Subject: Delivery robot for hospital wards

We make transport equipment for hospitals and sell it through dealers, who install and service it on site. Their customers lose nurses' time to carrying drugs and samples. We need a delivery robot: a closed, lockable cabinet on wheels that drives itself between pharmacy and wards. We expect to sell 200 a year.

It carries 50 kg in all. That means three standard 400 × 300 mm boxes, 200 mm high, each on its own level, with at least 15 kg on any level. Gross volume is at least 120 litres.

Corridors are crowded. It may be 550 mm wide and 1,350 mm high, and must turn on the spot within a 1,000 mm circle. Empty, it should weigh 80 kg at most. It drives at 1.2 m/s, climbs 5° ramps and crosses 10 mm sills, fully loaded. It runs an 8-hour shift on one charge at a mean 115 W, so that one dock can serve two robots.

Our dock exists already. It has two sprung contacts, 20 mm wide, one above the other at 115 and 145 mm from the floor, and gives 29.2 V at 10 A. The robot may arrive 40 mm off to either side.

Only staff with the hospital's chip card may open the cabinet, or a key holder when the power is out. When shut, the cabinet must stand a 400 N pull at its handle. Protection of people follows ISO 3691-4. Staff must be able to push a stopped or dead robot aside. Everything is wiped daily with disinfectant.

A dealer's technician should change the battery on site within 30 minutes, with hand tools.

We aim at a production cost of €9,500, with no more than €60,000 for tooling. We have a general metal shop with cutting, folding, welding and machining, and a paint line. Around us are foundries, moulders, plastics formers, printing bureaus, rubber and extrusion suppliers, and electronics assemblers.

Please send us a proposal.

---

## What one loaded trip asks

The brief allows 80 kg empty and 50 kg of load. My mass estimate is higher: base and running gear 30, battery 11, frame with liner and door 27, shells 11, electronics 11, so 90 kg. I size everything for 140 kg gross.

The hardest case on a smooth floor is pulling away on a 5° ramp at 0.3 m/s². With a rolling coefficient of 0.02 that takes 140 × 9.81 × (sin 5° + 0.02) + 140 × 0.3 = 189 N. For sills I allow three times the static loads.

## Turning inside 1,000 mm

Two driven wheels steer by their difference in speed, so the robot turns about the middle of their axle. Putting that axle 100 mm from the rear would free the floor ahead of it. But inside a 500 mm radius, a body 440 wide could then reach only √(500² − 220²) = 449 mm forward, or 549 mm in all. The cabinet takes 500 of that, and the scanner needs 106 more.

With the axle in the middle, the body can be 820 long. Its rear corners sweep a circle of about 905 mm, and the bumper round them one of about 945.

## Keeping the driven wheels on the floor

A mid-axle needs casters at both ends, and six wheels on a rigid base fail at the foot of a ramp. The front casters, 330 mm ahead, rise 29 mm, which lifts the axle about 14 mm off the floor. Sprung drive wheels would follow, but their grip is set by the spring and not by the load.

So each side has a rocker with the drive wheel at its tail and the front caster at its nose. Its pivot is 117 mm ahead of the axle, so at rest the wheel takes 213/330 = 65% of the rocker's load, whatever the payload. That comes to about 40% of the loaded robot's weight; to be safe I size for 45%, or 309 N a wheel. At the ramp's foot the rocker turns 3.7° against the body; rubber buffers stop it at 4°.

The rockers are milled from aluminium 6061, 32 wide and 20 high in the arm. At rest 309 × 117 = 36 N m bends them, which is 17 MPa, or 51 MPa on a sill. The tyre's middle stands 56 mm further out than the rocker's, which adds 309 × 56 = 17 N m of twist. They turn in PTFE-lined bushes on a ground 20 mm sleeve.

## A wheel with its motor inside

Each 170 mm wheel needs 189/2 × 0.085 = 8.0 N m at 135 rpm. An in-line gearmotor has no room: between rocker and battery there are 34 mm, or 74 at most with the wider stance asked for below, and raising the battery would raise the centre of mass. A hub motor leaves that gap to its leads. The chosen kit gives 8 N m rated and 20 peak. A steady climb takes 6.3.

The stator sits on a fixed, hollow C45 axle, through which the leads leave. The turned aluminium hub runs on 6003 and 6004 bearings, whose ratings are in kilonewtons. Flats on the axle take the torque in a split clamp. A 16 N m brake in each wheel holds the ramp, which needs 5.1 N m.

## A cabinet that opens at the back

The front is full of sensors, so one door closes the whole rear of the cabinet. Drawers would lose width to their slides and add crevices to wipe. A plain liner of 0.8 mm stainless steel, welded and easy to wipe, measures 356 × 497 × 751 mm inside. Two lift-out shelves make three levels, and 324 mm stay free beside the lock for a 300 mm box.

The liner stands in a frame of 30 × 30 aluminium profile, sawn, drilled and tapped, so the shells carry none of the payload. Below it, posts join an aluminium deck to a 5 mm steel base plate.

A 400 N pull at the handle, 308 mm from the hinge, puts 400 × 308/385 = 320 N on the bolt, which is rated for 500. The bolt meets the keeper almost in line with one of its two screws, 17 mm below it; there the 4 mm stainless steel sees about 135 MPa and yields at about 210. Two folded channels stiffen the door pan. A friction pivot in the stay keeps the open door where it is left.

## Shells for 200 robots and €60,000

Injection tools for shells this large would use up the tooling money. Only the four double-curved shells (head, roof, nose and chin) are vacuum formed, from 3 mm ABS on single-sided tools. This asks for draft and generous edge radii. The other large panels are 4 mm ABS sheet: the sides stay flat, while front panel, rear cover and door skin are bent hot over simple forms. Small inserts are printed in PA12. All of these are painted, and rubber strips lie behind the seams of head and roof.

Brackets, tray, shelves and door pan are laser cut and folded, which needs no tooling of their own.

## Stopping for people, and moving when dead

A safety scanner looks out of a slot in the nose and sees past both sides. Scanner, both bumpers and roof button feed a programmable safety relay on two channels each. From 1.2 m/s at 2 m/s² the robot stops in 1.2²/(2 × 2) + 1.2 × 0.1 = 0.48 m, with 0.1 s to answer, within a 0.7 m field. The relay then removes the torque and drops the brakes. Down a 5° ramp the loaded robot needs 140 × 2 + 140 × 9.81 × (sin 5° − 0.02) = 372 N to slow down at 2 m/s², a friction of about 0.68. This isn't shown, so a lower speed for ramps has to be worked out.

The scanner doesn't cover the rear, and a reversing robot could press someone against a wall. So a second safety bumper runs across the whole rear and round its corners, below the dock strips. If relay and driver take 0.1 s to answer, a robot that reverses at 0.3 m/s needs 0.3²/(2 × 2) + 0.3 × 0.1 = 0.053 m to stop, and a bumper that deep would leave still less room at the dock. Reversing is therefore held to 0.1 m/s, which needs 0.013 m. The bumper gives way by 15 mm after it trips, and stands 22 mm behind the strips. It hangs under the base plate on an aluminium carrier, so that rear cover and battery come out above it.

Brakes that close without power would pin a dead robot. A switch at the rear therefore opens them from a small reserve pack.

## Power and leads

115 W for 8 hours is 920 Wh. A bought 25.6 V, 40 Ah lithium iron phosphate pack holds 1,024 and lies low between the wheels. Two nickel-plated copper strips, 120 long, meet the dock; a 20 mm contact stays within their length up to 50 mm off centre, though beyond 30 it also covers a flush screw head. Each charging input has its own ideal diode, so the strips are never live from within.

Leads rise through three grommets in the deck. Wheel leads have slack loops for the rockers.

## Building and servicing it

Wheel guards, rockers and wheels go on the base plate first, then casters, bumpers, switchgear and scanner, then the finished upper frame. The battery slides in from the rear. Nose and chin come next, then the electronics on an upright plate at the front, followed by liner, lock and the other shells, and the door last.

The front panel's upper screws and those of head and roof are reached through plugged holes in the liner, so a locked cabinet also protects the electronics. For a battery change, rear cover, dock contacts and strap come off.

## Check against the brief

- **Load:** 50 kg met in boxes, as 15 kg on each shelf and 20 on the floor. At three times its load a 2 mm shelf sees about 61 MPa, against a yield of 190. How far the 0.8 mm floor sags between its rails under loose goods is to be tested. Three boxes fit; the tightest level, the top one, is 245 mm high.
- **Volume:** met, 133 litres.
- **Size:** met, 470 wide over the speaker pods, or up to 550 with the wider stance, and 1,218 high over the stop button.
- **Turning circle:** met by the model, about 945 mm over the rear bumper; still open with the wider stance.
- **Empty mass:** missed, about 90 kg against 80. Can you accept that, and what a wider base adds? Taking 10 kg out would lower the push that tips the robot by a ninth.
- **Speed:** met, 135 rpm on 170 mm wheels is 1.2 m/s.
- **5° ramp:** met for torque, 6.3 N m of 8 on a steady climb, but pulling away uses the whole rated torque; only the peak rating gives reserve. With 40% of the weight on them, the tyres need a friction of at least 189/(0.4 × 140 × 9.81) = 0.34, to be tested on wet floors.
- **10 mm sill:** missed from rest. The 65 mm rear casters bear about 38% of the weight and need 1.04 times that, 543 N, or 23 N m a wheel against a peak of 20. They must be larger; crossing with a run-up is to be tested. For the driven wheels I estimate that it needs a friction of 0.55.
- **8 hours at 115 W:** to be tested. The sum takes 150 W moving and 80 W standing, half the shift each, and uses 90% of a new battery. Once more than a tenth is lost to age the shift falls short, so the pack must be larger or be changed by then.
- **Dock:** met for height and for 40 mm offset; whether your dock leaves room for the rear bumper, 22 mm behind the strips and up to 66 mm from the floor, is to be checked. A shift uses 920/25.6 = 36 Ah, which 10 A put back in about four hours, so two robots can share it.
- **Access:** met, with card reader and key release.
- **400 N on the door:** bolt and keeper hold by the sums; the skin's tape and the door's twist are to be tested.
- **ISO 3691-4:** missed until the stance is wider; then to be tested, with the swing of the rear corners. If the scanner looks out at the middle of its head, 201 mm up, it misses the standard's 200 mm test body lying on the floor, and must come lower.
- **Pushing it when dead:** met by the brake release while its reserve pack lasts. A full one gives two 12 W brakes 24 V × 0.8 Ah / 24 W = 0.8 hours.
- **Disinfectant:** to be tested on paint, seams and the bare acrylic of sensor band and lenses, which alcohol can craze.
- **Battery in 30 minutes:** to be tested.
- **Cost and tooling:** not costed. Four formed shells, cut sheet, stock profile and bought drives serve them, but both sums have to be worked out from quotes.

One weak spot could hurt someone and must go. The narrow stance means that a side push of about 130 N at 1,100 mm may tip the empty robot, by estimate. Wheels and casters must stand further out, by up to 40 mm a side within the 550 mm allowed. That lengthens the weight's lever from 130 × 1,100/(90 × 9.81) = 162 mm to 202, and raises the push only to about 160 N; whether that is enough when a person leans on the robot, and what it does to the turning circle, has to be worked out and tested. The model that follows doesn't have this wider stance, and can't be released without it.

Another is to be tested. On the spot the wheels are held to 0.1 m/s too, but the rear corners then swing at about 0.26 m/s. In the 0.1 s before the robot answers they move 26 mm, and at the sides the bumper stands out only 13. So the wheels must be held to about 0.04 m/s there, which makes it 10 mm, or the bumper must stand out further. How hard the corners press a person must be measured.

One more weak spot stays open. The axle clamp's screws must be tightened to 3 N m and no more, or they bend the cap and squash the hollow axle. Before release, cap and axle wall must be made thick enough for the usual torque of an M5 screw.

design.py (build123d, millimetres) builds the pieces and their assembly, and ends with product, the parts list, where each made piece names the folder of its shop programs. Its other words: bodies: what moves as one, the first standing still; joins: how the copies of a body hold; joints: a tree, each at 0 in the pose drawn; stops: copies that meet at the end of a range; loops: pins that close a linkage; rolls: how it runs on the floor; cables: drawn only; order: each copy with the way it comes from, and how far; show: about six seconds of the product at work; along: threaded on before the wire is fixed; carries: the load of its use; yearly: how many are made in a year; spec: the ratings, loads, sizes and flows of such a product; drives: what moves each axis; tools: tool points with their payload. Part 1 of 4:

FILE: design.py
"""Hospital delivery cabinet robot: a locked cabinet on a differential drive with two rockers. The nose points to -y."""

from functools import cache
from math import asin, atan2, cos, degrees, hypot, radians, sin, sqrt, tan

from build123d import *


# ---- Body
HALF_W, FRONT, REAR, SKIRT, ROOF = 220, -410, 410, 67, 1200
PANEL_T, SHELL_T = 4, 3  # walls of the hot-bent panels and of the vacuum-formed shells
SEAM = 1
DRAFT = 1.2  # the least that lets a formed shell off its tool
TAPER, TAPER_FROM, TAPER_R = 6.5, -140, 100  # the front narrows
FRONT_R, REAR_R, EDGE_R = 50, 40, 35
SEAM_Y, NOSE_SEAM_Y = -115, -135
CHIN_Z, PANEL_Z, HEAD_Z, ROOF_SEAM_Z = 247, 272, 701, 1141
COVER_Y, COVER_TOP, COVER_CORNER_R = 280, 320, 20  # rear base cover
NOSE_TOP, NOSE_R, NOSE_EDGE_R, NOSE_FLARE = 173, 105, 8, 1.5
WEDGE_FROM, WEDGE_TIP, WEDGE_ANGLE, WEDGE_R = -148, -264, 33, 8  # back wall of the scanner slot
NOTCH_Y, NOTCH_TOP = -270, 86  # the nose is cut back over the bumper
NOTCH_D, NOTCH_OUT = 63, 13  # the notch ends in the sweep of a slot cutter
NOSE_SCREWS = [(side * x, y) for x, y in ((72, -385), (133, -275)) for side in (-1, 1)]
CHIN_EDGE_R = 8

# ---- Head
BROW_Z, BROW_ANGLE = 1005, 48
SCREEN_AT, SCREEN_W, SCREEN_H, SCREEN_R = 115, 256, 136, 3  # measured up the brow
RECESS_DEPTH, RECESS_BEVEL, RECESS_LEDGE, RECESS_R, RECESS_BLEND = 12, 21, 4, 8, 12
EYE_AT, EYE_D, MIC_D, MIC_X = 239, 36, 10, (-104, -58, 58, 104)
BAND_Z, BAND_H, BAND_END_Y, BAND_R, BAND_T, BAND_LAP = 940, 66, -321, 5, 3, 10
WINDOW_W, WINDOW_H, LENS_X = 272, 39, 117
CARD_Z, CARD_W, CARD_H = 776, 93, 12
POD_Y, POD_Z, POD_D, POD_TOP_D, POD_FACE_D, POD_H = -208, 942, 110, 96, 84, 16
POD_PCD, POD_WIRE_D, POD_GASKET_T = 92, 8, 1.5
STOP_AT, STOP_HOLE, STOP_NOTCH_W, STOP_NOTCH_OVER = (-135, -178), 22.3, 3.2, 24.1  # IEC 60947-5-1 panel hole with its locating notch
STOP_NOTCH_AT = (0, STOP_NOTCH_OVER - (STOP_HOLE + STOP_NOTCH_W) / 2)
STOP_WASHER_D, STOP_WASHER_T, STOP_SEAL_T = 60, 2, 0.9  # with the wall, 5.9 of the 6 that the button clamps
LAP_W, LAP_T, LAP_Z, SEAM_SEAL_W, SEAM_SEAL_T = 26, 3, (280, 1135), 20, 2  # strips behind the seams

# ---- Fittings in the panels
SONAR_D, SONAR_PITCH, SONAR_PLAY = 16, 26, 0.4
SONAR_LOW, SONAR_HIGH, SONAR_X, SONAR_Y = 287, 641, 101, -239
REAR_SONAR_Z = 215
VENT_Y, VENT_Z, VENT_W, VENT_H, VENT_SUNK = -162, 463, 20, 226, 2
TAB_SCREW_Y, TAB_SCREW_Z = -160, 288
LAMP_Z, LAMP_H, LAMP_T, LAMP_PLAY = 121, 16, 3, 0.15
FRONT_LAMP_X, FRONT_LAMP_Y, REAR_LAMP_Y = 92, -243, 308
REAR_LAMP_X = 110
SWITCH_Y, SWITCH_Z, SWITCH_L, SWITCH_H, BUTTON_Y, SOCKET_Y = 31, 244, 140, 50, 42, -12
SCANNER_Y, SCANNER_W, SCANNER_R, SCANNER_PLAY = -330, 106, 14, 3
HINGE_X, HINGE_Y, HINGE_Z, HINGE_L, KNUCKLE_D = -223, 358, 738, 555, 8
DOOR_Z = COVER_TOP + 2
PULL_X, PULL_Z, PULL_W, PULL_H = 85, 945, 40, 120
DOCK_Z, DOCK_W, DOCK_H = 130, 130, 60
KEY_AT, KEY_D, KEY_FLATS, KEY_PLAY = (130, 260), 19, 16, 0.4  # the double-D hole of 19 mm cam locks
RELEASE_AT, RESET_AT = (-130, 260), (-90, 260)  # brake release and reset button

# ---- Base
BASE_T, BASE_INSET = 5, 7
BASE_TOP = SKIRT + BASE_T
CASTER_X, CASTER_Y, CASTER_D, CASTER_W, CASTER_H, CASTER_TRAIL = 145, 330, 65, 26, 90, 25
CASTER_HOLES, CASTER_OPENING_D, CASTER_WELL_D, CASTER_WELL_Y = (52, 40), 90, 120, -332  # the front casters rise into wells
BEAM_T, BEAM_L, BEAM_TOP_W, BEAM_W, BEAM_CHAMFER, BEAM_SCREW = 3, 364, 80, 130, 20, (100, 55)
BEAM_TOP = CASTER_H + BEAM_T
SPACER_AT, SPACER_H, MOUNT_T, SCANNER_HOLES = (68, 20), 35, 4, (80, 60)
SCANNER_Z = BASE_TOP + SPACER_H + MOUNT_T
NOSE_BRACKET_T, NOSE_BRACKET_W, NOSE_BRACKET_X, NOSE_FOOT_X = 3, 24, 103, (72, 86)
BUMPER_Z, BUMPER_H, BUMPER_PROUD, BUMPER_END_Y = 62, 23, 13, -248
BUMPER_CARRIER_T, BUMPER_CARRIER_OUT, BUMPER_CARRIER_IN = 3, 4, 33
BUMPER_SCREWS = [(side * x, y) for side in (-1, 1) for x, y in ((200, -268), (35, -386))]
REAR_BUMPER_Z, REAR_BUMPER_H, REAR_BUMPER_PROUD, REAR_BUMPER_END_Y, REAR_BUMPER_R, REAR_BUMPER_INSET = 42, 24, 25, 320, 60, 6  # hangs below the rear cover
REAR_BUMPER_SCREWS = [(side * x, y) for side in (-1, 1) for x, y in ((194, 384), (35, 386))]
BUMPER_LEAD_AT, BUMPER_LEAD_Z, BUMPER_LEAD_D = (-177, 392), 52, 10
POST_D, POST_X, MID_Y, REAR_POST, NOSE_POST_D = 25, 150, 130, (195, 270), 16
BASE_WINDOWS = [(170, 60, 0, CASTER_Y), (116, 220, 0, 115)]  # width, length and middle; beam and tray cover them
BATTERY_Y, BATTERY_W, BATTERY_L, BATTERY_H = 115, 150, 280, 190
TRAY_T, TRAY_LIP, STRAP_Y, STRAP_W, STRAP_SCREW, STRAP_PAD_T, STRAP_SQUEEZE = 2, 25, 170, 60, (92, 18), 6, 2
DRIVER_Y, DRIVER_HOLES = -178, (140, 70)
SWITCHGEAR_Y, LOGIC_FUSE_X, CONTROL_FUSE_X, CONTACTOR_X, SWITCHGEAR_PITCH, STUD_Z = -75, -66, 84, (-12, 48), 56, 67
RESISTOR_AT = (90, DRIVER_Y)
MAIN_FUSE_AT, CHARGE_FUSE_AT, RESERVE_AT, DIODE_AT = (120, 205), (120, 132), (-120, 205), (-160, 205)  # beside the battery, behind the rear cover
BATTERY_PLUG_AT, BATTERY_PLUG_SCREW = (160, 212), (9.5, -22)
DOCK_Y, DOCK_BRACKET_T, DOCK_BRACKET_W, DOCK_SCREW_X, DOCK_FOOT_Y = 395, 3, 60, 20, 350
STRIP_L, STRIP_W, STRIP_T, STRIP_PITCH, STRIP_SUNK, STRIP_SCREW_X = 120, 15, 5, 30, 2, 45
NUT_POCKET_D, NUT_POCKET_DEPTH = 12, 5.5  # a nut clamps each strip to its terminal screw, metal on metal

# ---- Drive wheel: z runs outward along the axle from the cover's face
WHEEL_D, WHEEL_X, HUB_W = 170, 152, 58
AXLE_Z = WHEEL_D / 2
RIM_D, LIP_D, LIP_W, FLANGE_T, SPIGOT_END = 140, 146, 3, 4, 7
MOTOR_BORE, MAGNET_STEP_D, MAGNET_FROM, MAGNET_TO, HUB_FLOOR = 124, 118, 13, 39, 44
DISH_D, DISH_BOSS_D, DISH_DEPTH, DISH_R = 112, 44, 8, 3
RIM_PCD, BRAKE_PCD = 132, 62
INNER_BEARING, OUTER_BEARING = (20, 42, 12), (17, 35, 10)  # 6004 and 6003: bore, outside, width
SEAL_D, SEAL_W, SEAL_BOSS_D, SEAL_BOSS_H, BEARING_BOSS_D = 32, 5, 44, 7, 52
BRAKE_GAP, END_PLAY, SHIM_T = 0.3, 0.05, 0.5  # each wheel is measured: the cover's shim is chosen for the gap, then the hub's for the play
AXLE_END_D, AXLE_END_GAP = 26, 1.5
AXLE_FROM, AXLE_FLATS, FLATS_TO, COLLAR_D, STATOR_SEAT_D, STATOR_FLAT, STATOR_FROM = -43, 16, -11, 26, 22, 9.5, 33
AXLE_BORE, AXLE_BORE_TO, LEAD_SLOT_W, LEAD_SLOT, LEAD_SLOT_FLOOR = 12, 24, 13, (14, 32), 0.5
SLEEVE_BORE, ENCODER_WAY_D, ENCODER_WAY_AT = 10.8, 5, (6, 18)
LEAD_IN = 0.5

# ---- Rockers
ROCK, PIVOT_Y, PIVOT_Z = 4, -117, 125  # degrees each way: steps of 15 and the foot of a 5 degree ramp
ROCKER_W, ROCKER_H, ROCKER_NOSE, ROCKER_R, ROCKER_FILLET = FLATS_TO - AXLE_FROM, 20, 35, 5, 10
ROCKER_X, CASTER_PAD_T, CASTER_PAD_W = WHEEL_X + FLATS_TO - ROCKER_W / 2, 4, 64
ROCKER_Z = CASTER_H + CASTER_PAD_T
HUMP_R, HUMP_SLOPE, HUMP_BLEND = 20, 30, 40
CLAMP_L, CLAMP_GAP, CAP_T, CAP_HOLES = 50, 2, 10, (17, 35)  # the cap's screws are tightened crosswise to 3 N m, no more: the gap stays open
PIVOT_D, PIVOT_PLAY, PIVOT_FLOAT, PIVOT_SPIGOT, PIVOT_WASHER_T = 20, 0.04, 0.1, 5, 2.5
BUSH_D, BUSH_L, BUSH_FLANGE_D, BUSH_FLANGE_T = 23, 11.5, 30, 1.5  # ISO 3547 flanged bush
BUSH_ROOT_R, BUSH_CHAMFER = 1.5, 1.7  # the bore's chamfer clears the radius under that bush's flange
PIVOT_X, PIVOT_POST_T, PIVOT_POST_W, PIVOT_FOOT_Y, POST_THREAD = 146, 25, 40, 11, 24
BUFFER_D, BUFFER_H, BUFFER_REACH = 25, 17, 58
GUARD_X, GUARD_T, GUARD_W, GUARD_L, GUARD_H, GUARD_SLOT_W = 147, 1.5, 66, 191, 114, 56
GUARD_FOOT_L, GUARD_FOOT_W, GUARD_SCREW = 18, 14, (136, 81)

# ---- Deck and frame
DECK_T, DECK_INSET = 4, 9
DECK_Z = COVER_TOP - DECK_T
PROFILE, SLOT_W, SLOT_LIP, SLOT_CAVITY, SLOT_DEPTH, CORE_D, CORE_THREAD = 30, 8.2, 2.2, 16.5, 9, 6.8, 25  # 30 x 30, slot 8
FRAME_X, FRAME_FRONT_Y, FRAME_REAR_Y, FRAME_TOP = 195, -140, 338, 1135
FRAME_FACE, JAMB_Y = FRAME_FRONT_Y - PROFILE / 2, FRAME_REAR_Y + PROFILE / 2
UPRIGHT_Z, UPRIGHT_L, SIDE_RAIL_Z = COVER_TOP + PROFILE, FRAME_TOP - COVER_TOP - 2 * PROFILE, (545, 1040)
TOP_T, ROOF_BOSS_D, TOP_WINDOWS = 3, 20, [(220, 210, 0, 0), (220, 180, 0, 220)]
ROOF_BOSSES = [(side * 130, y) for side in (-1, 1) for y in (-60, 270)]
LUG, LUG_T, LUG_HOLE = 30, 5, 19
LUG_X = HALF_W - PANEL_T - LUG_HOLE
BASE_LUG_Y, COVER_LUG_Y, COVER_LUG_X = (-115, 200), 302, 60
PANEL_PAD_L, PANEL_PAD_W, PANEL_PAD_T, PANEL_PAD_Y = 50, 25, 7, (-70, 235)  # the side panels lean on the side rails
CLIP_T, CLIP_H, CLIP_LEG, CLIP_FLANGE, CLIP_Z = 1.5, 40, 35, 28, {-1: (400, 1090), 1: (400, 630, 860, 1090)}  # right and left
ARM_X, ARM_Y, ARM_L, ARM_FLANGE, ARM_T, ARM_NUT = 100, -245, 230, 25, 2, (14, 65)
TRUNK_AT, TRUNK_D, LOCK_WAY_AT, LOCK_WAY_D = (28, -195), 38, (194, 170), 18
FAN_AT, FAN_W, FAN_PITCH, FAN_H = (45, -300), 60, 50, 15
TAB_T, TAB_L, TAB_AHEAD, TAB_BEHIND, TAB_NUT = 3, 32, 22, 9, (22, 12)

# ---- Electronics
PLATE_T, PLATE_W, PLATE_Z, PLATE_SCREW_Z = 3, 412, (COVER_TOP + 10, FRAME_TOP - 2), (385, 730, 1080)
PLATE_Y, PLATE_WINDOWS = FRAME_FACE - PLATE_T, [(220, 100, 0, 750), (220, 200, 0, 1005)]
BRACKET_T, BRACKET_H, BRACKET_LEG, BRACKET_FLANGE, BRACKET_NUT = 2, 40, 42, 55, 45
SHELL_BRACKETS = [(PANEL_T, 645), (SHELL_T, 830), (SHELL_T, 1030)]  # the wall that it is bonded to, and its height
SENSOR_Y, SENSOR_SPAN, SENSOR_FOOT, SENSOR_H, SENSOR_SCREW, SENSOR_HOLE_X = -375, 266, 30, 50, (151, 12), 35
SCREEN_FOAM_T, SCREEN_SQUEEZE = 4, 1.2
DISPLAY_DEPTH, DISPLAY_T, VESA = RECESS_DEPTH + SHELL_T + SCREEN_FOAM_T - SCREEN_SQUEEZE, 25, 75  # VESA 75
SCREEN_BAR_L, SCREEN_BAR_W, SCREEN_BAR_H = 370, 104, 20
SCREEN_BRACKET_L, SCREEN_BRACKET_LEG, SCREEN_BRACKET_FLANGE, SCREEN_NUT = 70, 35, 42, (28, 22)
BOARD_W, BOARD_H, BOARD_T, BOARD_HOLES, STANDOFF_L = 120, 90, 1.6, (110, 80), 12
POWER_BOARD_AT, CONTROL_BOARD_AT = (-110, 410), (110, 410)
BOARD_Y = FRAME_FACE - STANDOFF_L
POWER_PLUGS = {"inlet": (44, -20), "computer": (-38, 37), "relay": (-22, 37), "display": (-6, 37), "router": (10, 37), "control": (32, 37)}
CONTROL_PLUGS = {"power": (-36, 37), "computer": (-16, 37), "front sonars": (4, 37), "fans": (22, 37), "front lamps": (38, 37),
                 "driver": (-36, -37), "rear sonars": (-16, -37), "lock": (16, -37), "rear lamps": (38, -37), "chargers": (50, -24)}
COMPUTER_AT, COMPUTER_HOLES, ROUTER_AT, ROUTER_PITCH = (100, 590), (100, 160), (70, 858), 92
DIN_AT, DIN_L, DIN_PITCH, RELAY_X, CONVERTER_X = (-80, 590), 140, 120, -100, -50  # EN 60715 top hat rail, 35 x 7.5

# ---- Cabinet and door
LINER_T, LINER_X, LINER_Y, LINER_R, LINER_LIP = 0.8, 179, -145, 6, 20
LINER_Z = (UPRIGHT_Z, UPRIGHT_Z + UPRIGHT_L - 2)
PLUG_HOLE = 11  # a key reaches the screws of the shells through the liner
CABINET_X, LOCK_SHIM_T = LINER_X - LINER_T, FRAME_X - PROFILE / 2 - LINER_X
HINGE_SCREW_Z, LEAF_SCREW_Z = [HINGE_Z + k for k in (-240, -80, 80, 240)], [HINGE_Z + k for k in (-260, -100, 100, 260)]
SHELF_Z, SHELF_T, SHELF_W, SHELF_L, SHELF_RIM, SHELF_Y, RUNNER, RUNNER_T = (600, 855), 2, 352, 480, 18, 103, 18, 1.5
RUNNER_STOP, SHELF_PLAY = 10, 1  # a shelf is lifted over the stops to come out
LEAF_T, LEAF_W, KNUCKLES, HINGE_PIN_D, DOOR_GAP = 2, 34.5, 15, 4, 7.5
DOOR_OPENS = 110
PAN_Y, PAN_T, PAN_X, PAN_FLANGE_X, PAN_LIP, PAN_Z, PAN_SETBACK = JAMB_Y + LINER_T + DOOR_GAP, 2, 213, 175, 22, (DOOR_Z + 2, 1128), 9
STIFFENER_X, STIFFENER_H = (128, 207), 24
GASKET_W, GASKET_T, GASKET_LAP, GASKET_PRESS, TAPE_T = 12, 0.8, 8.5, 0.2, 1
STAY_AT, STAY_L, STAY_W, STAY_T, STAY_SLOT_Y, STAY_BUSH_D, STAY_PLAY = (-113, 375), 260, 20, 5, 385, 8, 0.3
STAY_Z, STAY_PIN_D = PAN_Z[1] + 1, 8.5  # the pin is the head of an M5 cap screw
FRICTION_T, DISC_SPRINGS_H = 1, 1.7  # 280 N on the washers of the stay's pivot: 0.9 N m keeps the door where it is left
LOCK_Z, LOCK_H, LOCK_W, LOCK_Y, LOCK_SCREW_Z, LOCK_LEAD_AT, LOCK_LEAD_D = 690, 70, 32, (295, 351), (704, 746), (305, 725), 16
BOLT_AT, BOLT_D, BOLT_THROW = (162, 320), 9, 10
KEEPER_T, KEEPER_W, KEEPER_X, KEEPER_Z, KEEPER_SCREW, KEEPER_SLOT = 4, 40, 153, LOCK_Z + LOCK_H + 3, (10, 19), (13, 10)
CLINCH_HOLE, STANDOFF_HOLE = {4: 5.4, 5: 6.4}, 4.2  # for self-clinching nuts and M3 standoffs
SETTING_HOLE = 6.6  # for M5, where a shell or a bent piece is set to its seam
HEAD_BORE = 14  # takes the head of an M8 cap screw
CLEAR = {3: 3.4, 4: 4.5, 5: 5.5, 6: 6.6, 8: 9, 10: 11}  # ISO 273 medium
PITCH = {3: 0.5, 4: 0.7, 5: 0.8, 6: 1, 8: 1.25, 10: 1.5}


# ---------------------------------------------------------------- sketch helpers

def outline(*corners):
    """A face through corners (x, y) or (x, y, radius)."""
    points, runs = [Vector(c[0], c[1]) for c in corners], []
    for k, (corner, here) in enumerate(zip(corners, points)):
        back, ahead = (points[k - 1] - here).normalized(), (points[(k + 1) % len(points)] - here).normalized()
        radius, half = corner[2] if len(corner) > 2 else 0, radians(back.get_angle(ahead)) / 2
        reach = radius / tan(half)
        runs.append((here + back * reach, here + (back + ahead).normalized() * (radius / sin(half) - radius), here + ahead * reach) if radius else (here,))
    edges = []
    for run, following in zip(runs, runs[1:] + runs[:1]):
        if len(run) == 3:
            edges.append(Edge.make_three_point_arc(*run))
        if (following[0] - run[-1]).length > 1e-6:
            edges.append(Edge.make_line(run[-1], following[0]))
    face = Face(Wire(edges))
    return face if face.normal_at().Z > 0 else -face


def both_sides(*corners):
    """Corners for x > 0, followed by their mirror images."""
    return [*corners, *((-c[0], *c[1:]) for c in reversed(corners) if c[0])]


def strip(thickness, *corners):
    """The section of a bent sheet that lies left of the line through corners (x, y) or (x, y, inside radius)."""
    points, near, far = [Vector(c[0], c[1]) for c in corners], [], []
    ways = [(b - a).normalized() for a, b in zip(points, points[1:])]
    for corner, here, before, after in zip(corners, points, ways[:1] + ways, ways + ways[-1:]):
        left = Vector(-(before + after).Y, (before + after).X).normalized()
        other = here + left * (thickness / left.dot(Vector(-after.Y, after.X)))
        inside, turns_left = corner[2] if len(corner) > 2 else None, before.cross(after).Z > 0
        near.append((here.X, here.Y, 0 if inside is None else inside + thickness * turns_left))
        far.append((other.X, other.Y, 0 if inside is None else inside + thickness * (not turns_left)))
    return outline(*near, *reversed(far))


def four(x, y, centre=(0, 0)):
    return [(centre[0] + a * x, centre[1] + b * y) for a in (-1, 1) for b in (-1, 1)]


def holes(*groups, mode=Mode.SUBTRACT):
    """Circles in the open sketch: each group is a diameter and its spots."""
    for d, spots in groups:
        with Locations(*spots):
            Circle(d / 2, mode=mode)


def windows(radius, openings):
    """Cuts openings (width, length, x, y) from the open sketch."""
    for width, length, x, y in openings:
        with Locations((x, y)):
            RectangleRounded(width, length, radius, mode=Mode.SUBTRACT)


def drill_point(d):
    return d / 2 / tan(radians(59))


def blind_thread(size, depth):
    """A tapped hole in the open part, at the open locations; the drill goes three pitches deeper."""
    core, bottom = (size - PITCH[size]) / 2, depth + 3 * PITCH[size]
    add(turned((0, 0), (size / 2, 0), (size / 2, -depth), (core, -depth), (core, -bottom), (0, -bottom - drill_point(2 * core))), mode=Mode.SUBTRACT)


def turned(*corners):
    """A solid of revolution about z through corners (radius, z) or (radius, z, fillet)."""
    with BuildPart() as body:
        with BuildSketch(Plane.XZ):
            add(outline(*corners))
        revolve(axis=Axis.Z)
    return body.part


def ring(outside, bore, z0, z1):
    return turned((bore / 2, z0), (outside / 2, z0), (outside / 2, z1), (bore / 2, z1))


UP, DOWN, AHEAD, BEHIND, LEFT, RIGHT = (0, 0, 1), (0, 0, -1), (0, -1, 0), (0, 1, 0), (1, 0, 0), (-1, 0, 0)


def seat(x, y, z, way=UP):
    """A place whose z points that way."""
    return Plane((x, y, z), x_dir=BEHIND if way[0] else LEFT, z_dir=way).location


def level(z):
    return Plane.XY.offset(z)


def front_plane(y):
    """Sketch x and y are the product's x and z; the normal points forward."""
    return Plane.XZ.offset(-y)


def side_plane(x):
    """Sketch x and y are the product's y and z."""
    return Plane.YZ.offset(x)


def half_width(y, inset=0):
    """Of the narrowing front."""
    return HALF_W - inset / cos(radians(TAPER)) - (TAPER_FROM - y) * tan(radians(TAPER))


def cheek(side, y, z):
    """The outer face of the narrowing front at y and z: the normal points out and sketch y up."""
    normal = Vector(side * cos(radians(TAPER)), -sin(radians(TAPER)), 0)
    return Plane((side * half_width(y), y, z), x_dir=Vector(0, 0, 1).cross(normal), z_dir=normal)


def brow(at, depth=0):
    """The sloping brow, at that distance up from its foot."""
    foot = Plane((0, FRONT, BROW_Z), x_dir=(1, 0, 0), z_dir=(0, -sin(radians(BROW_ANGLE)), cos(radians(BROW_ANGLE))))
    return Plane(foot.from_local_coords((0, at, -depth)), x_dir=foot.x_dir, z_dir=foot.z_dir)


def front_corners(inset):
    """The plan of the front, inset from the skin, from the middle outward."""
    return [(half_width(FRONT + inset, inset), FRONT + inset, FRONT_R - inset), (HALF_W - inset, TAPER_FROM + inset * tan(radians(TAPER / 2)))]


def lean(height):
    return height * tan(radians(DRAFT))


def roof_height(y):
    """The head's roof falls by its draft toward the brow."""
    return ROOF - lean(SEAM_Y - y)


def rear_plane(x, z):
    return Plane((x, REAR, z), x_dir=(-1, 0, 0), z_dir=(0, 1, 0))


def face_plane(x, z):
    return Plane((x, FRONT, z), x_dir=(1, 0, 0), z_dir=(0, -1, 0))


SIDES = (-1, 1)
UPRIGHT = Rot(0, 0, 90)
FRONT_SONARS = [
    *(face_plane(side * SONAR_X, SONAR_LOW).location for side in SIDES), face_plane(0, SONAR_HIGH).location * UPRIGHT,
    *(cheek(side, SONAR_Y, SONAR_LOW).location for side in SIDES), *(cheek(side, SONAR_Y, SONAR_HIGH).location * UPRIGHT for side in SIDES),
]
REAR_SONARS = [rear_plane(side * SONAR_X, REAR_SONAR_Z).location for side in SIDES]
STOP_PLANE = Plane((*STOP_AT, roof_height(STOP_AT[1])), x_dir=(1, 0, 0), z_dir=(0, -sin(radians(DRAFT)), cos(radians(DRAFT))))


# ---------------------------------------------------------------- shells: vacuum formed over the body of inset SHELL_T

TOOL_RUN = 20  # the tools run on past each trim line


@cache
def head_form(inset):
    """The head as a solid, inset from the skin and not yet trimmed."""
    corner, kink = front_corners(EDGE_R)
    back, bottom = SEAM_Y + 2 * TOOL_RUN, HEAD_Z - TOOL_RUN
    with BuildPart() as form:
        with BuildSketch(level(bottom - 2 * TOOL_RUN)):
            add(outline(*both_sides(corner, kink, (kink[0] + lean(back - kink[1]), back))))
        extrude(amount=ROOF - bottom + 2 * TOOL_RUN)
        split(bisect_by=brow(0, EDGE_R), keep=Keep.BOTTOM)
        split(bisect_by=STOP_PLANE.offset(-EDGE_R), keep=Keep.BOTTOM)
        split(bisect_by=Plane((0, FRONT, bottom), z_dir=(0, sin(radians(5)), cos(radians(5)))), keep=Keep.TOP)
        offset(amount=EDGE_R - inset, kind=Kind.ARC)
        floor_w, floor_h = SCREEN_W + 2 * RECESS_LEDGE, SCREEN_H + 2 * RECESS_LEDGE
        spread = inset * tan(atan2(RECESS_DEPTH, RECESS_BEVEL) / 2)
        for depth, grow in ((inset + RECESS_DEPTH, spread), (inset - RECESS_DEPTH, spread + 2 * RECESS_BEVEL)):
            with BuildSketch(brow(SCREEN_AT, depth)):
                RectangleRounded(floor_w + 2 * grow, floor_h + 2 * grow, RECESS_R + grow)
        loft(ruled=True, mode=Mode.SUBTRACT)
        face = brow(SCREEN_AT, inset)
        rim = min((f for f in form.faces().filter_by(GeomType.PLANE) if f.inner_wires()), key=lambda f: abs(face.to_local_coords(f.center()).Z))
        fillet(rim.inner_wires()[0].edges(), RECESS_BLEND - inset)
    return form.part


def make_head():
    with BuildPart() as head:
        add(head_form(0))
        add(head_form(SHELL_T), mode=Mode.SUBTRACT)
        split(bisect_by=front_plane(SEAM_Y - SEAM / 2), keep=Keep.TOP)
        split(bisect_by=level(HEAD_Z + SEAM / 2), keep=Keep.TOP)
        with BuildSketch(brow(0, -5)):
            with Locations((0, SCREEN_AT)):
                RectangleRounded(SCREEN_W, SCREEN_H, SCREEN_R)
            with Locations((0, EYE_AT)):
                Circle(EYE_D / 2)
            with Locations(*((x, EYE_AT) for x in MIC_X)):
                Circle(MIC_D / 2)
        extrude(amount=-RECESS_DEPTH - 10, mode=Mode.SUBTRACT)
        with BuildSketch(side_plane(0)):
            with Locations((FRONT, BAND_Z)):
                RectangleRounded(2 * (BAND_END_Y - FRONT), BAND_H, BAND_R)
        extrude(amount=HALF_W, both=True, mode=Mode.SUBTRACT)
        with BuildSketch(face_plane(0, CARD_Z)):
            SlotOverall(CARD_W, CARD_H)
        extrude(amount=-10, mode=Mode.SUBTRACT)
        with BuildSketch(*(cheek(side, POD_Y, POD_Z) for side in SIDES)):
            Circle(POD_WIRE_D / 2)
            with PolarLocations(POD_PCD / 2, 3, start_angle=90):
                Circle(4.5 / 2)
        extrude(amount=-10, mode=Mode.SUBTRACT)
        with BuildSketch(STOP_PLANE.offset(1)):
            holes((STOP_HOLE, [(0, 0)]), (STOP_NOTCH_W, [STOP_NOTCH_AT]), mode=Mode.ADD)
        extrude(amount=-10, mode=Mode.SUBTRACT)
    return head.part


@cache
def roof_form(inset):
    bottom = ROOF_SEAM_Z - TOOL_RUN
    front, flare = SEAM_Y - REAR_R - TOOL_RUN, lean(TOOL_RUN) + SEAM / 2 - inset
    with BuildPart() as form:
        with BuildSketch(level(bottom)):
            with Locations((0, (front + REAR) / 2)):
                RectangleRounded(2 * (HALF_W + flare), REAR - front + 2 * flare, REAR_R + flare)
        extrude(amount=ROOF - inset - bottom, taper=DRAFT)
        fillet(form.edges().group_by(Axis.Z)[-1], EDGE_R - inset)
    return form.part


def make_roof():
    with BuildPart() as roof:
        add(roof_form(0))
        add(roof_form(SHELL_T), mode=Mode.SUBTRACT)
        split(bisect_by=level(ROOF_SEAM_Z + SEAM / 2), keep=Keep.TOP)
        split(bisect_by=front_plane(SEAM_Y + SEAM / 2), keep=Keep.BOTTOM)
    return roof.part


def nose_flare(z):
    """How far the nose stands outside the body's plan at that height."""
    return NOSE_FLARE - lean(z - SKIRT)


def wedge_corners(inset):
    """The back wall of the scanner slot, whose faces point at the scanner."""
    slope = tan(radians(WEDGE_ANGLE))
    y_at = lambda x: WEDGE_FROM - (HALF_W - x) * slope + inset / cos(radians(WEDGE_ANGLE))
    tip = HALF_W - (y_at(HALF_W) - WEDGE_TIP - inset) / slope
    return [(tip, WEDGE_TIP + inset), (HALF_W - inset, y_at(HALF_W - inset))]


@cache
def nose_form(inset):
    bottom, back = SKIRT - TOOL_RUN, NOSE_SEAM_Y + 2 * TOOL_RUN
    inward = inset - nose_flare(bottom)
    tip, root = wedge_corners(inward)
    with BuildPart() as riser:
        with BuildSketch(level(bottom)):
            add(outline(*both_sides((*tip, WEDGE_R - inward), (*root, WEDGE_R - inward), (HALF_W - inward, back))))
        extrude(amount=CHIN_Z + TOOL_RUN - bottom, taper=DRAFT)
    with BuildPart() as form:
        with BuildSketch(level(bottom)):
            add(outline(*both_sides((HALF_W - inward, FRONT + inward, NOSE_R - inward), (HALF_W - inward, back))))
        extrude(amount=NOSE_TOP - inset - bottom, taper=DRAFT)
        fillet(form.edges().group_by(Axis.Z)[-1].sort_by(Axis.Y)[:-1], NOSE_EDGE_R - inset)
        add(riser.part)
    return form.part


def corner_slot(x_end, y_end, way, height):
    """What a cutter takes that runs round the corner at x > 0, from x_end on the end face (way: -1 front, 1 rear) to y_end on the side."""
    with BuildPart() as cut:
        with BuildSketch(front_plane(way * REAR)):
            with Locations((x_end + HALF_W / 2, LAMP_Z)):
                SlotOverall(HALF_W, height)
        extrude(amount=HALF_W, both=True)
        with BuildSketch(side_plane(HALF_W)):
            with Locations((y_end + way * HALF_W / 2, LAMP_Z)):
                SlotOverall(HALF_W, height)
        extrude(amount=HALF_W, both=True, mode=Mode.INTERSECT)
    return cut.part


def make_nose():
    lamp = corner_slot(FRONT_LAMP_X, FRONT_LAMP_Y, -1, LAMP_H)
    with BuildPart() as nose:
        add(nose_form(0))
        add(nose_form(SHELL_T), mode=Mode.SUBTRACT)
        split(bisect_by=level(SKIRT), keep=Keep.TOP)
        split(bisect_by=level(CHIN_Z - SEAM / 2), keep=Keep.BOTTOM)
        split(bisect_by=front_plane(NOSE_SEAM_Y - SEAM / 2), keep=Keep.TOP)
        add([lamp, lamp.mirror(Plane.YZ)], mode=Mode.SUBTRACT)
        with BuildSketch(level(NOTCH_TOP)):
            with Locations((0, FRONT)):
                Rectangle(2 * (HALF_W + NOTCH_OUT), 2 * (NOTCH_Y - FRONT))
            holes((NOTCH_D, [(side * (HALF_W + NOTCH_OUT), NOTCH_Y) for side in SIDES]), mode=Mode.ADD)
        extrude(amount=SKIRT - NOTCH_TOP, mode=Mode.SUBTRACT)
        with BuildSketch(level(NOSE_TOP)):
            with Locations((0, SCANNER_Y)):
                RectangleRounded(SCANNER_W + 2 * SCANNER_PLAY, SCANNER_W + 2 * SCANNER_PLAY, SCANNER_R + SCANNER_PLAY)
        extrude(amount=-10, mode=Mode.SUBTRACT)
        with Locations(*((x, y, NOSE_TOP) for x, y in NOSE_SCREWS)):
            CounterSinkHole(3.4 / 2, 6.7 / 2, depth=10, counter_sink_angle=90)
    return nose.part


CHIN_LAP, CHIN_CUT_R = 12, 10  # the chin's floor runs on behind the slot's wall
CHIN_OPENING = both_sides((*wedge_corners(CHIN_LAP)[0], CHIN_CUT_R), (*wedge_corners(CHIN_LAP)[1], CHIN_CUT_R), (HALF_W - CHIN_LAP, SEAM_Y))


@cache
def chin_form(inset):
    top, back = PANEL_Z + TOOL_RUN, NOSE_SEAM_Y + TOOL_RUN
    inward = inset - lean(TOOL_RUN)
    corner, _ = front_corners(inward)
    with BuildPart() as form:
        with BuildSketch(level(top)):
            add(outline(*both_sides(corner, (half_width(back, inward), back))))
        extrude(amount=CHIN_Z + inset - top, taper=DRAFT)
        fillet(form.edges().group_by(Axis.Z)[0].sort_by(Axis.Y)[:-1], CHIN_EDGE_R - inset)
    return form.part


def make_chin():
    with BuildPart() as chin:
        add(chin_form(0))
        add(chin_form(SHELL_T), mode=Mode.SUBTRACT)
        split(bisect_by=level(PANEL_Z - SEAM / 2), keep=Keep.BOTTOM)
        split(bisect_by=front_plane(NOSE_SEAM_Y - SEAM / 2), keep=Keep.TOP)
        with BuildSketch(level(CHIN_Z - 1)):
            add(outline(*CHIN_OPENING))
        extrude(amount=10, mode=Mode.SUBTRACT)
    return chin.part


# ---------------------------------------------------------------- panels: cut flat and bent hot over a form

def make_front_panel():
    corner, kink = front_corners(0)
    with BuildPart() as panel:
        with BuildSketch(level(PANEL_Z + SEAM / 2)):
            add(strip(PANEL_T, *reversed(both_sides((HALF_W, SEAM_Y - SEAM / 2), (*kink, TAPER_R), (*corner[:2], FRONT_R - PANEL_T)))))
        extrude(amount=HEAD_Z - PANEL_Z - SEAM)
        with BuildSketch(*FRONT_SONARS):
            with GridLocations(SONAR_PITCH, 0, 2, 1):
                Circle((SONAR_D + SONAR_PLAY) / 2)
        extrude(amount=-PANEL_T, mode=Mode.SUBTRACT)
        with BuildSketch(*(cheek(side, VENT_Y, VENT_Z) for side in SIDES)):
            SlotOverall(VENT_H, VENT_W, rotation=90)
        extrude(amount=-PANEL_T, mode=Mode.SUBTRACT)
        with Locations(*(cheek(side, TAB_SCREW_Y, TAB_SCREW_Z) for side in SIDES)):
            CounterSinkHole(4.5 / 2, 9 / 2, depth=PANEL_T, counter_sink_angle=90)
    return panel.part


def side_panel(side):
    rear, front, tongue = HINGE_Y - SEAM / 2, SEAM_Y + SEAM / 2, NOSE_SEAM_Y + SEAM / 2
    with BuildPart() as panel:
        with BuildSketch(side_plane(side * HALF_W)):
            add(outline((tongue, SKIRT), (COVER_Y - SEAM / 2, SKIRT), (COVER_Y - SEAM / 2, COVER_TOP + SEAM, COVER_CORNER_R + SEAM), (rear, COVER_TOP + SEAM),
                        (rear, ROOF_SEAM_Z - SEAM / 2), (front, ROOF_SEAM_Z - SEAM / 2), (front, PANEL_Z - SEAM / 2), (tongue, PANEL_Z - SEAM / 2)))
            if side < 0:
                with Locations((HINGE_Y, HINGE_Z)):
                    Rectangle(KNUCKLE_D + SEAM, HINGE_L + 2 * SEAM, mode=Mode.SUBTRACT)
                with Locations((SWITCH_Y, SWITCH_Z)):
                    RectangleRounded(SWITCH_L + SEAM, SWITCH_H + SEAM, 3.5, mode=Mode.SUBTRACT)
        extrude(amount=-side * PANEL_T)
    return panel.part


def make_right_panel():
    return side_panel(-1)


def make_left_panel():
    return side_panel(1)


def rear_section(y):
    return strip(PANEL_T, *both_sides((HALF_W, y), (HALF_W, REAR, REAR_R - PANEL_T)))


def make_rear_cover():
    front, lamp = COVER_Y + SEAM / 2, corner_slot(REAR_LAMP_X, REAR_LAMP_Y, 1, LAMP_H)
    with BuildPart() as cover:
        with BuildSketch(level(SKIRT)):
            add(rear_section(front))
        extrude(amount=COVER_TOP - SKIRT)
        fillet(cover.edges().filter_by(Axis.X).group_by(Axis.Z)[-1].group_by(Axis.Y)[0], COVER_CORNER_R)
        add([lamp, lamp.mirror(Plane.YZ)], mode=Mode.SUBTRACT)
        with BuildSketch(*REAR_SONARS):
            with GridLocations(SONAR_PITCH, 0, 2, 1):
                Circle((SONAR_D + SONAR_PLAY) / 2)
        with BuildSketch(rear_plane(0, DOCK_Z)):
            RectangleRounded(DOCK_W + 3, DOCK_H + 3, 4)
        with BuildSketch(rear_plane(*KEY_AT)):
            Circle((KEY_D + KEY_PLAY) / 2)
            Rectangle(KEY_FLATS + KEY_PLAY, 2 * KEY_D, mode=Mode.INTERSECT)
        with BuildSketch(rear_plane(*RELEASE_AT), rear_plane(*RESET_AT)):
            Circle(STOP_HOLE / 2)
        extrude(amount=-PANEL_T, mode=Mode.SUBTRACT)
    return cover.part


def make_door_skin():  # one leaf over the whole rear
    with BuildPart() as skin:
        with BuildSketch(level(DOOR_Z)):
            add(rear_section(HINGE_Y + SEAM))
        extrude(amount=ROOF_SEAM_Z - SEAM - DOOR_Z)
        with Locations((-HALF_W, HINGE_Y, HINGE_Z)):
            Box(4 * PANEL_T, KNUCKLE_D + 3 * SEAM, HINGE_L + 2 * SEAM, mode=Mode.SUBTRACT)
        with BuildSketch(rear_plane(PULL_X, PULL_Z)):
            RectangleRounded(PULL_W + 0.6, PULL_H + 0.6, 10.3)
        extrude(amount=-PANEL_T, mode=Mode.SUBTRACT)
    return skin.part


def make_lap_strip():
    """Bonded behind a side panel's front edge; front panel and head close over it"""
    with BuildPart() as lap:
        with BuildSketch():
            RectangleRounded(LAP_W, LAP_Z[1] - LAP_Z[0], 3)
        extrude(amount=LAP_T)
    return lap.part


def make_head_seal():
    """Stands up behind the seam between front panel and head, so that what is wiped into it runs out again"""
    corner, kink = front_corners(PANEL_T)
    line = both_sides((HALF_W - PANEL_T, SEAM_Y - LAP_W / 2 - SEAM), (*kink, TAPER_R - SEAM_SEAL_T), (*corner[:2], corner[2] - SEAM_SEAL_T))
    with BuildPart() as seal:
        with BuildSketch(level(HEAD_Z)):
            add(strip(SEAM_SEAL_T, *reversed(line)))
        extrude(amount=SEAM_SEAL_W / 2, both=True)
    return seal.part


def make_roof_seal():
    """Stuck under the head's rim; the roof is drawn down on it"""
    x = HALF_W + SEAM / 2 - SHELL_T
    with BuildPart() as seal:
        with BuildSketch(front_plane(SEAM_Y)):
            add(strip(SEAM_SEAL_T, *both_sides((x, ROOF_SEAM_Z), (x, ROOF - SHELL_T, EDGE_R - SHELL_T - SEAM_SEAL_T))))
        extrude(amount=SEAM_SEAL_W / 2, both=True)
    return seal.part


def make_sensor_band():
    corner, _ = front_corners(SHELL_T)
    end = BAND_END_Y + BAND_LAP
    with BuildPart() as band:
        with BuildSketch(level(BAND_Z)):
            add(strip(BAND_T, *reversed(both_sides((half_width(end, SHELL_T), end), (*corner[:2], corner[2] - BAND_T)))))
        extrude(amount=BAND_H / 2 + BAND_LAP, both=True)
        with BuildSketch(face_plane(0, BAND_Z)):
            SlotOverall(WINDOW_W, WINDOW_H)
        extrude(amount=-10, mode=Mode.SUBTRACT)
    return band.part


def corner_strip(way, inset, thickness, height, short):
    """A strip that follows the lamp slot at x > 0, inset from the skin and short of the slot's ends."""
    x_end, y_end, radius = (FRONT_LAMP_X, FRONT_LAMP_Y, NOSE_R) if way < 0 else (REAR_LAMP_X, REAR_LAMP_Y, REAR_R)
    inset -= nose_flare(LAMP_Z) * (way < 0)
    x, y = HALF_W - inset, way * (REAR - inset)
    slot = corner_slot(x_end + short, y_end + way * short, way, height)
    with BuildPart() as piece:
        with BuildSketch(level(LAMP_Z)):
            add(strip(thickness, *[(x, 0), (x, y, radius - inset - thickness), (0, y)][::way]))
        extrude(amount=LAMP_H, both=True)
        add(slot, mode=Mode.INTERSECT)
    return piece.part


def make_front_lens():
    return corner_strip(-1, 0, LAMP_T, LAMP_H - 2 * LAMP_PLAY, LAMP_PLAY)


def make_rear_lens():
    return corner_strip(1, 0, LAMP_T, LAMP_H - 2 * LAMP_PLAY, LAMP_PLAY)


# ---------------------------------------------------------------- fittings of the shells

def slot_insert(length, width, wall, lap, slit, sunk=0, flange=2):
    """A black insert that fills an obround slot, with a flange behind the wall and an open slit."""
    with BuildPart() as insert:
        with BuildSketch(level(-sunk)):
            SlotOverall(length - 0.6, width - 0.6)
        extrude(amount=sunk - wall)
        with BuildSketch(level(-wall)):
            SlotOverall(length + 2 * lap, width + 2 * lap)
        extrude(amount=-flange)
        with BuildSketch():
            SlotOverall(length - width + slit, slit)
        extrude(amount=-wall - flange, mode=Mode.SUBTRACT)
    return insert.part


def make_vent_insert():  # the electronics' warm air leaves by its slit
    return slot_insert(VENT_H, VENT_W, PANEL_T, 4, 8, VENT_SUNK, flange=3)


def make_card_insert():
    return slot_insert(CARD_W, CARD_H, SHELL_T, 6, 5)


POD_CAP_T, POD_BORE, POD_FLOOR = 2, 72, 2
FOAM_T = 2  # of the pod's gasket, before it is squeezed


def make_pod_ring():
    with BuildPart() as pod:
        with BuildSketch(Plane.XZ):
            add(outline((POD_WIRE_D / 2, 0), (POD_D / 2, 0), (POD_TOP_D / 2, POD_H, 2), (POD_FACE_D / 2, POD_H), (POD_FACE_D / 2, POD_H - POD_CAP_T),
                        (POD_BORE / 2, POD_H - POD_CAP_T), (POD_BORE / 2, POD_FLOOR), (POD_WIRE_D / 2, POD_FLOOR)))
        revolve(axis=Axis.Z)
        add(turned((POD_BORE / 2 + 2, 0), (POD_D / 2 - 2.5, 0), (POD_TOP_D / 2 - 1, POD_H - 4), (POD_BORE / 2 + 2, POD_H - 4)), mode=Mode.SUBTRACT)  # cored out
        with BuildSketch():  # bosses with pilot holes
            with PolarLocations(POD_PCD / 2, 3, start_angle=90):
                Circle(4.5)
        extrude(amount=POD_H - 3)
        with BuildSketch():
            with PolarLocations(POD_PCD / 2, 3, start_angle=90):
                Circle(3.3 / 2)
        extrude(amount=11, mode=Mode.SUBTRACT)
    return pod.part


def make_pod_cap():
    with BuildPart() as cap:
        with BuildSketch():
            Circle(POD_FACE_D / 2 - 0.25)
            for angle in (0, 90):
                SlotOverall(POD_BORE - 8, 2.5, rotation=angle, mode=Mode.SUBTRACT)
        extrude(amount=POD_CAP_T)
    return cap.part


def make_pod_gasket():
    with BuildPart() as gasket:
        with BuildSketch():
            Circle(POD_D / 2 - 1)
            Circle(POD_BORE / 2, mode=Mode.SUBTRACT)
            with PolarLocations(POD_PCD / 2, 3, start_angle=90):
                Circle(5 / 2, mode=Mode.SUBTRACT)
        extrude(amount=-FOAM_T)
    return gasket.part


def make_screen_gasket():
    with BuildPart() as gasket:
        with BuildSketch():
            RectangleRounded(SCREEN_W + 23, SCREEN_H + 23, 8)
            RectangleRounded(SCREEN_W + 1, SCREEN_H + 1, SCREEN_R, mode=Mode.SUBTRACT)
        extrude(amount=-SCREEN_FOAM_T)
    return gasket.part


def make_stop_washer():
    """Bonded under the head's roof, it spreads a blow on the stop button and holds it by its lug"""
    with BuildPart() as washer:
        with BuildSketch():
            Circle(STOP_WASHER_D / 2)
            Circle(STOP_HOLE / 2, mode=Mode.SUBTRACT)
            with Locations(STOP_NOTCH_AT):
                Rectangle(STOP_NOTCH_W, STOP_NOTCH_W, mode=Mode.SUBTRACT)
        extrude(amount=-STOP_WASHER_T)
    return washer.part


FLAP_W, FLAP_H, FLAP_T, SOCKET_D, BUTTON_D = 36, 30, 2, 16, 22


def make_switch_plate():
    """Sketch x runs toward the nose."""
    with BuildPart() as plate:
        with BuildSketch():
            RectangleRounded(SWITCH_L, SWITCH_H, 3)
        extrude(amount=-PANEL_T)
        with BuildSketch(level(-PANEL_T)):
            RectangleRounded(SWITCH_L + 16, SWITCH_H + 16, 6)
        extrude(amount=-2)
        with BuildSketch():
            with Locations((SWITCH_Y - SOCKET_Y, 0)):
                RectangleRounded(FLAP_W + 2, FLAP_H + 2, 4)
        extrude(amount=-FLAP_T, mode=Mode.SUBTRACT)
        for y, d in ((SOCKET_Y, SOCKET_D), (BUTTON_Y, BUTTON_D)):
            with Locations((SWITCH_Y - y, 0)):
                Hole(d / 2 + 0.25)
    return plate.part


def make_door_pull():
    with BuildPart() as pull:
        with BuildSketch():
            RectangleRounded(PULL_W, PULL_H, 10)
        extrude(amount=-PANEL_T)
        with BuildSketch(level(-PANEL_T)):
            RectangleRounded(PULL_W + 24, PULL_H + 16, 12)
        extrude(amount=-2)
        with BuildSketch(level(-PANEL_T)):
            with Locations((-4, 0)):
                RectangleRounded(PULL_W + 8, PULL_H, 10)
        extrude(amount=-22)
        with BuildSketch():
            RectangleRounded(PULL_W - 5, PULL_H - 5, 7.5)
        extrude(amount=-PANEL_T - 2, mode=Mode.SUBTRACT)
        with BuildSketch(level(-PANEL_T - 2)):  # the fingers hook behind the lip
            with Locations((-4, 0)):
                RectangleRounded(PULL_W + 3, PULL_H - 5, 7.5)
        extrude(amount=-17.5, mode=Mode.SUBTRACT)
    return pull.part


def make_lug():
    """Angle 30 x 30 x 5, bonded to a panel by its face at x = 0"""
    with BuildPart() as lug:
        with BuildSketch(Plane.XZ):
            add(outline((0, 0), (LUG, 0), (LUG, LUG_T), (LUG_T, LUG_T), (LUG_T, LUG), (0, LUG)))
        extrude(amount=LUG / 2, both=True)
        with Locations((LUG_HOLE, 0, 0)):
            Hole(5 / 2)
    return lug.part


def make_panel_clip():
    """Bonded to a side panel; its flange lies under a screw of the jamb, which the shut door covers"""
    x, y = HALF_W - PANEL_T, JAMB_Y + LINER_T + CLIP_T
    with BuildPart() as clip:
        with BuildSketch():
            add(strip(CLIP_T, (x, y - CLIP_LEG), (x, y, CLIP_T), (x - CLIP_FLANGE, y)))
        extrude(amount=CLIP_H / 2, both=True)
        with Locations(seat(FRAME_X, y, 0, BEHIND)):
            Hole(SETTING_HOLE / 2, CLIP_T)
    return clip.part


def make_shell_bracket():
    """Bonded to the narrowing wall; its flange lies on the electronics plate"""
    with BuildPart() as bracket:
        with BuildSketch():
            add(strip(BRACKET_T, (-BRACKET_LEG * sin(radians(TAPER)), -BRACKET_LEG * cos(radians(TAPER))), (0, 0, BRACKET_T), (-BRACKET_FLANGE, 0)))
        extrude(amount=BRACKET_H / 2, both=True)
        with Locations(front_plane(0).location * Pos(-BRACKET_NUT, 0)):
            Cylinder(CLINCH_HOLE[5] / 2, 2 * BRACKET_T, mode=Mode.SUBTRACT)
    return bracket.part


def tab_plane(side):
    """Under the deck, inside the front panel's screw: x points inward."""
    wall = cheek(side, TAB_SCREW_Y, DECK_Z).offset(-PANEL_T)
    return Plane(wall.origin, x_dir=-wall.z_dir, z_dir=(0, 0, 1))


TAB_NUTS = [tab_plane(side).from_local_coords((TAB_NUT[0], side * TAB_NUT[1], 0)) for side in SIDES]
TAB_SCREWS = [(spot.X, spot.Y) for spot in TAB_NUTS]


def panel_tab(side):
    drop = DECK_Z - TAB_SCREW_Z
    with BuildPart() as tab:
        with BuildSketch(front_plane(side * (TAB_AHEAD - TAB_BEHIND) / 2)):
            add(strip(TAB_T, (TAB_L, 0), (0, 0, TAB_T), (0, -drop - 10)))
        extrude(amount=(TAB_AHEAD + TAB_BEHIND) / 2, both=True)
        with Locations((TAB_NUT[0], side * TAB_NUT[1], 0)):
            Hole(CLINCH_HOLE[5] / 2)
        with Locations(side_plane(0).location * Pos(0, -drop)):
            Cylinder(CLINCH_HOLE[4] / 2, 2 * TAB_T, mode=Mode.SUBTRACT)
    return tab.part


def make_right_tab():
    return panel_tab(-1)


def make_left_tab():
    return panel_tab(1)


def make_chin_arm():
    """A channel that stiffens the deck over the scanner slot and carries the chin"""
    height = DECK_Z - CHIN_Z - SHELL_T
    with BuildPart() as arm:
        with BuildSketch(Plane.XZ):
            add(strip(ARM_T, (ARM_FLANGE, 0), (0, 0, ARM_T), (0, -height, ARM_T), (ARM_FLANGE, -height)))
        extrude(amount=ARM_L / 2, both=True)
        with Locations(*((ARM_NUT[0], way * ARM_NUT[1], 0) for way in SIDES)):
            Hole(CLINCH_HOLE[5] / 2, ARM_T)
    return arm.part


def tapped_bar(d, length, threads):
    """threads: size and depth at the foot, then at the top."""
    with BuildPart() as bar:
        with BuildSketch():
            Circle(d / 2)
        extrude(amount=length)
        chamfer(bar.edges().filter_by(GeomType.CIRCLE), LEAD_IN)
        for end, (size, depth) in zip((seat(0, 0, 0, DOWN), seat(0, 0, length)), threads):
            with Locations(end):
                blind_thread(size, depth)
    return bar.part


ROOF_BOSS = ROOF_BOSS_D, ROOF - SHELL_T - FRAME_TOP - TOP_T, [(5, 12)]
POST = POST_D, DECK_Z - BASE_TOP, [(8, POST_THREAD)] * 2

NOSE_POST = NOSE_POST_D, NOSE_TOP - SHELL_T - BASE_TOP, [(5, 16), (3, 10)]


def make_roof_boss():
    return tapped_bar(*ROOF_BOSS)


# ---------------------------------------------------------------- base

def make_post():
    return tapped_bar(*POST)


def make_nose_post():
    return tapped_bar(*NOSE_POST)


POSTS = [(side * x, y) for side in SIDES for x, y in ((POST_X, MID_Y), REAR_POST)]
PIVOT_POSTS = [(side * (PIVOT_X + PIVOT_POST_T / 2), PIVOT_Y) for side in SIDES]
PIVOT_FEET = [(x, y + way * PIVOT_FOOT_Y) for x, y in PIVOT_POSTS for way in SIDES]
CASTERS = [(side * CASTER_X, way * CASTER_Y) for way in SIDES for side in SIDES]
CASTER_WELLS = [(side * CASTER_X, CASTER_WELL_Y) for side in SIDES]
BUFFERS = [(side * ROCKER_X, PIVOT_Y + way * BUFFER_REACH) for side in SIDES for way in SIDES]
GUARD_SCREWS, BEAM_SCREWS, SPACERS = four(*GUARD_SCREW), four(*BEAM_SCREW, (0, CASTER_Y)), four(*SPACER_AT, (0, SCANNER_Y))
NOSE_POSTS, NOSE_BRACKET_AT = NOSE_SCREWS[:2], NOSE_SCREWS[3]
NOSE_FEET = [(side * x, NOSE_BRACKET_AT[1]) for side in SIDES for x in NOSE_FOOT_X]
STRAP_SCREWS = four(*STRAP_SCREW, (0, STRAP_Y))
DRIVER_SCREWS = four(DRIVER_HOLES[0] / 2, DRIVER_HOLES[1] / 2, (0, DRIVER_Y))
SWITCHGEAR = [*((x, SWITCHGEAR_Y) for x in (LOGIC_FUSE_X, *CONTACTOR_X, CONTROL_FUSE_X)), RESISTOR_AT, MAIN_FUSE_AT, CHARGE_FUSE_AT, RESERVE_AT, DIODE_AT]
SWITCHGEAR_SCREWS = [(x, y + way * SWITCHGEAR_PITCH / 2) for x, y in SWITCHGEAR for way in SIDES]
PLUG_SCREWS = [(BATTERY_PLUG_AT[0] + side * BATTERY_PLUG_SCREW[0], BATTERY_PLUG_AT[1] + BATTERY_PLUG_SCREW[1]) for side in SIDES]
BASE_LUG_SCREWS = [(side * LUG_X, y) for side in SIDES for y in BASE_LUG_Y]
COVER_LUG_SCREWS = [(side * LUG_X, COVER_LUG_Y) for side in SIDES]
BASE_THREADS = {6: BUFFERS, 5: BEAM_SCREWS + SPACERS + NOSE_FEET + STRAP_SCREWS + BUMPER_SCREWS + REAR_BUMPER_SCREWS, 4: DRIVER_SCREWS + SWITCHGEAR_SCREWS + GUARD_SCREWS, 3: PLUG_SCREWS}


def nose_plan(out, back):
    """The nose's plan, grown by out and cut off at back."""
    return outline(*both_sides((HALF_W + out, FRONT - out, NOSE_R + out - NOSE_FLARE), (HALF_W + out, back)))


def make_base_plate():
    edge, well, wheel, clamp = HALF_W - BASE_INSET, WHEEL_X - 4, WHEEL_D / 2 + 7, CLAMP_L / 2 + 7
    inner, lead = ROCKER_X - ROCKER_W / 2 - 3, 86
    notch = [(edge, -wheel, 3), (well, -wheel, 8), (well, -clamp, 3), (inner, -clamp, 3), (inner, -10, 3), (lead, -10, 8)]
    with BuildPart() as plate:
        with BuildSketch():
            add(outline(*both_sides((edge, FRONT + BASE_INSET, NOSE_R - NOSE_FLARE - BASE_INSET), *notch, *((x, -y, r) for x, y, r in reversed(notch)), (edge, REAR - BASE_INSET, REAR_R - BASE_INSET))))
            for side, spot in zip(SIDES, CASTER_WELLS):  # open toward the corners
                with Locations(spot):
                    SlotCenterPoint((side * CASTER_TRAIL, -CASTER_TRAIL), (0, 0), CASTER_WELL_D, mode=Mode.SUBTRACT)
            holes((CASTER_OPENING_D, CASTERS[2:]), (CLEAR[8], POSTS + PIVOT_FEET), (CLEAR[5], NOSE_POSTS), (SETTING_HOLE, BASE_LUG_SCREWS + COVER_LUG_SCREWS), (BUMPER_LEAD_D, [BUMPER_LEAD_AT]), *BASE_THREADS.items())
            windows(20, BASE_WINDOWS)
        extrude(amount=BASE_T)
    return plate.part


def make_bumper_carrier():
    with BuildPart() as carrier:
        with BuildSketch():
            add(nose_plan(BUMPER_CARRIER_OUT, BUMPER_END_Y - 6))
            add(nose_plan(-BUMPER_CARRIER_IN, 0), mode=Mode.SUBTRACT)
            holes((CASTER_WELL_D, CASTER_WELLS), (CLEAR[5], BUMPER_SCREWS + NOSE_POSTS))
        extrude(amount=-BUMPER_CARRIER_T)
    return carrier.part


def rear_plan(inset, end):
    """The rear's plan, inset from the skin and cut off at end."""
    return outline(*both_sides((HALF_W - inset, end), (HALF_W - inset, REAR - inset, REAR_R - inset)))


def make_rear_bumper_carrier():
    with BuildPart() as carrier:
        with BuildSketch():
            add(rear_plan(REAR_BUMPER_INSET, REAR_BUMPER_END_Y))
            add(rear_plan(BUMPER_CARRIER_IN, 0), mode=Mode.SUBTRACT)
            holes((CLEAR[5], REAR_BUMPER_SCREWS), (BUMPER_LEAD_D + 4, [BUMPER_LEAD_AT]))
        extrude(amount=-BUMPER_CARRIER_T)
    return carrier.part


def make_rear_bumper_band():
    """Bent round the rear and welded under the carrier's edge, it backs the bumper"""
    x, y = HALF_W - REAR_BUMPER_INSET, REAR - REAR_BUMPER_INSET
    with BuildPart() as band:
        with BuildSketch(level(REAR_BUMPER_Z)):
            add(strip(BUMPER_CARRIER_T, *both_sides((x, REAR_BUMPER_END_Y), (x, y, REAR_R - REAR_BUMPER_INSET - BUMPER_CARRIER_T))))
        extrude(amount=SKIRT - BUMPER_CARRIER_T - REAR_BUMPER_Z)
        with Locations(seat(BUMPER_LEAD_AT[0], y, BUMPER_LEAD_Z, BEHIND)):
            Hole(5 / 2, BUMPER_CARRIER_T)
    return band.part


CASTER_SCREWS = four(CASTER_HOLES[0] / 2, CASTER_HOLES[1] / 2)
DOCK_FEET = [(side * DOCK_SCREW_X, DOCK_FOOT_Y) for side in SIDES]
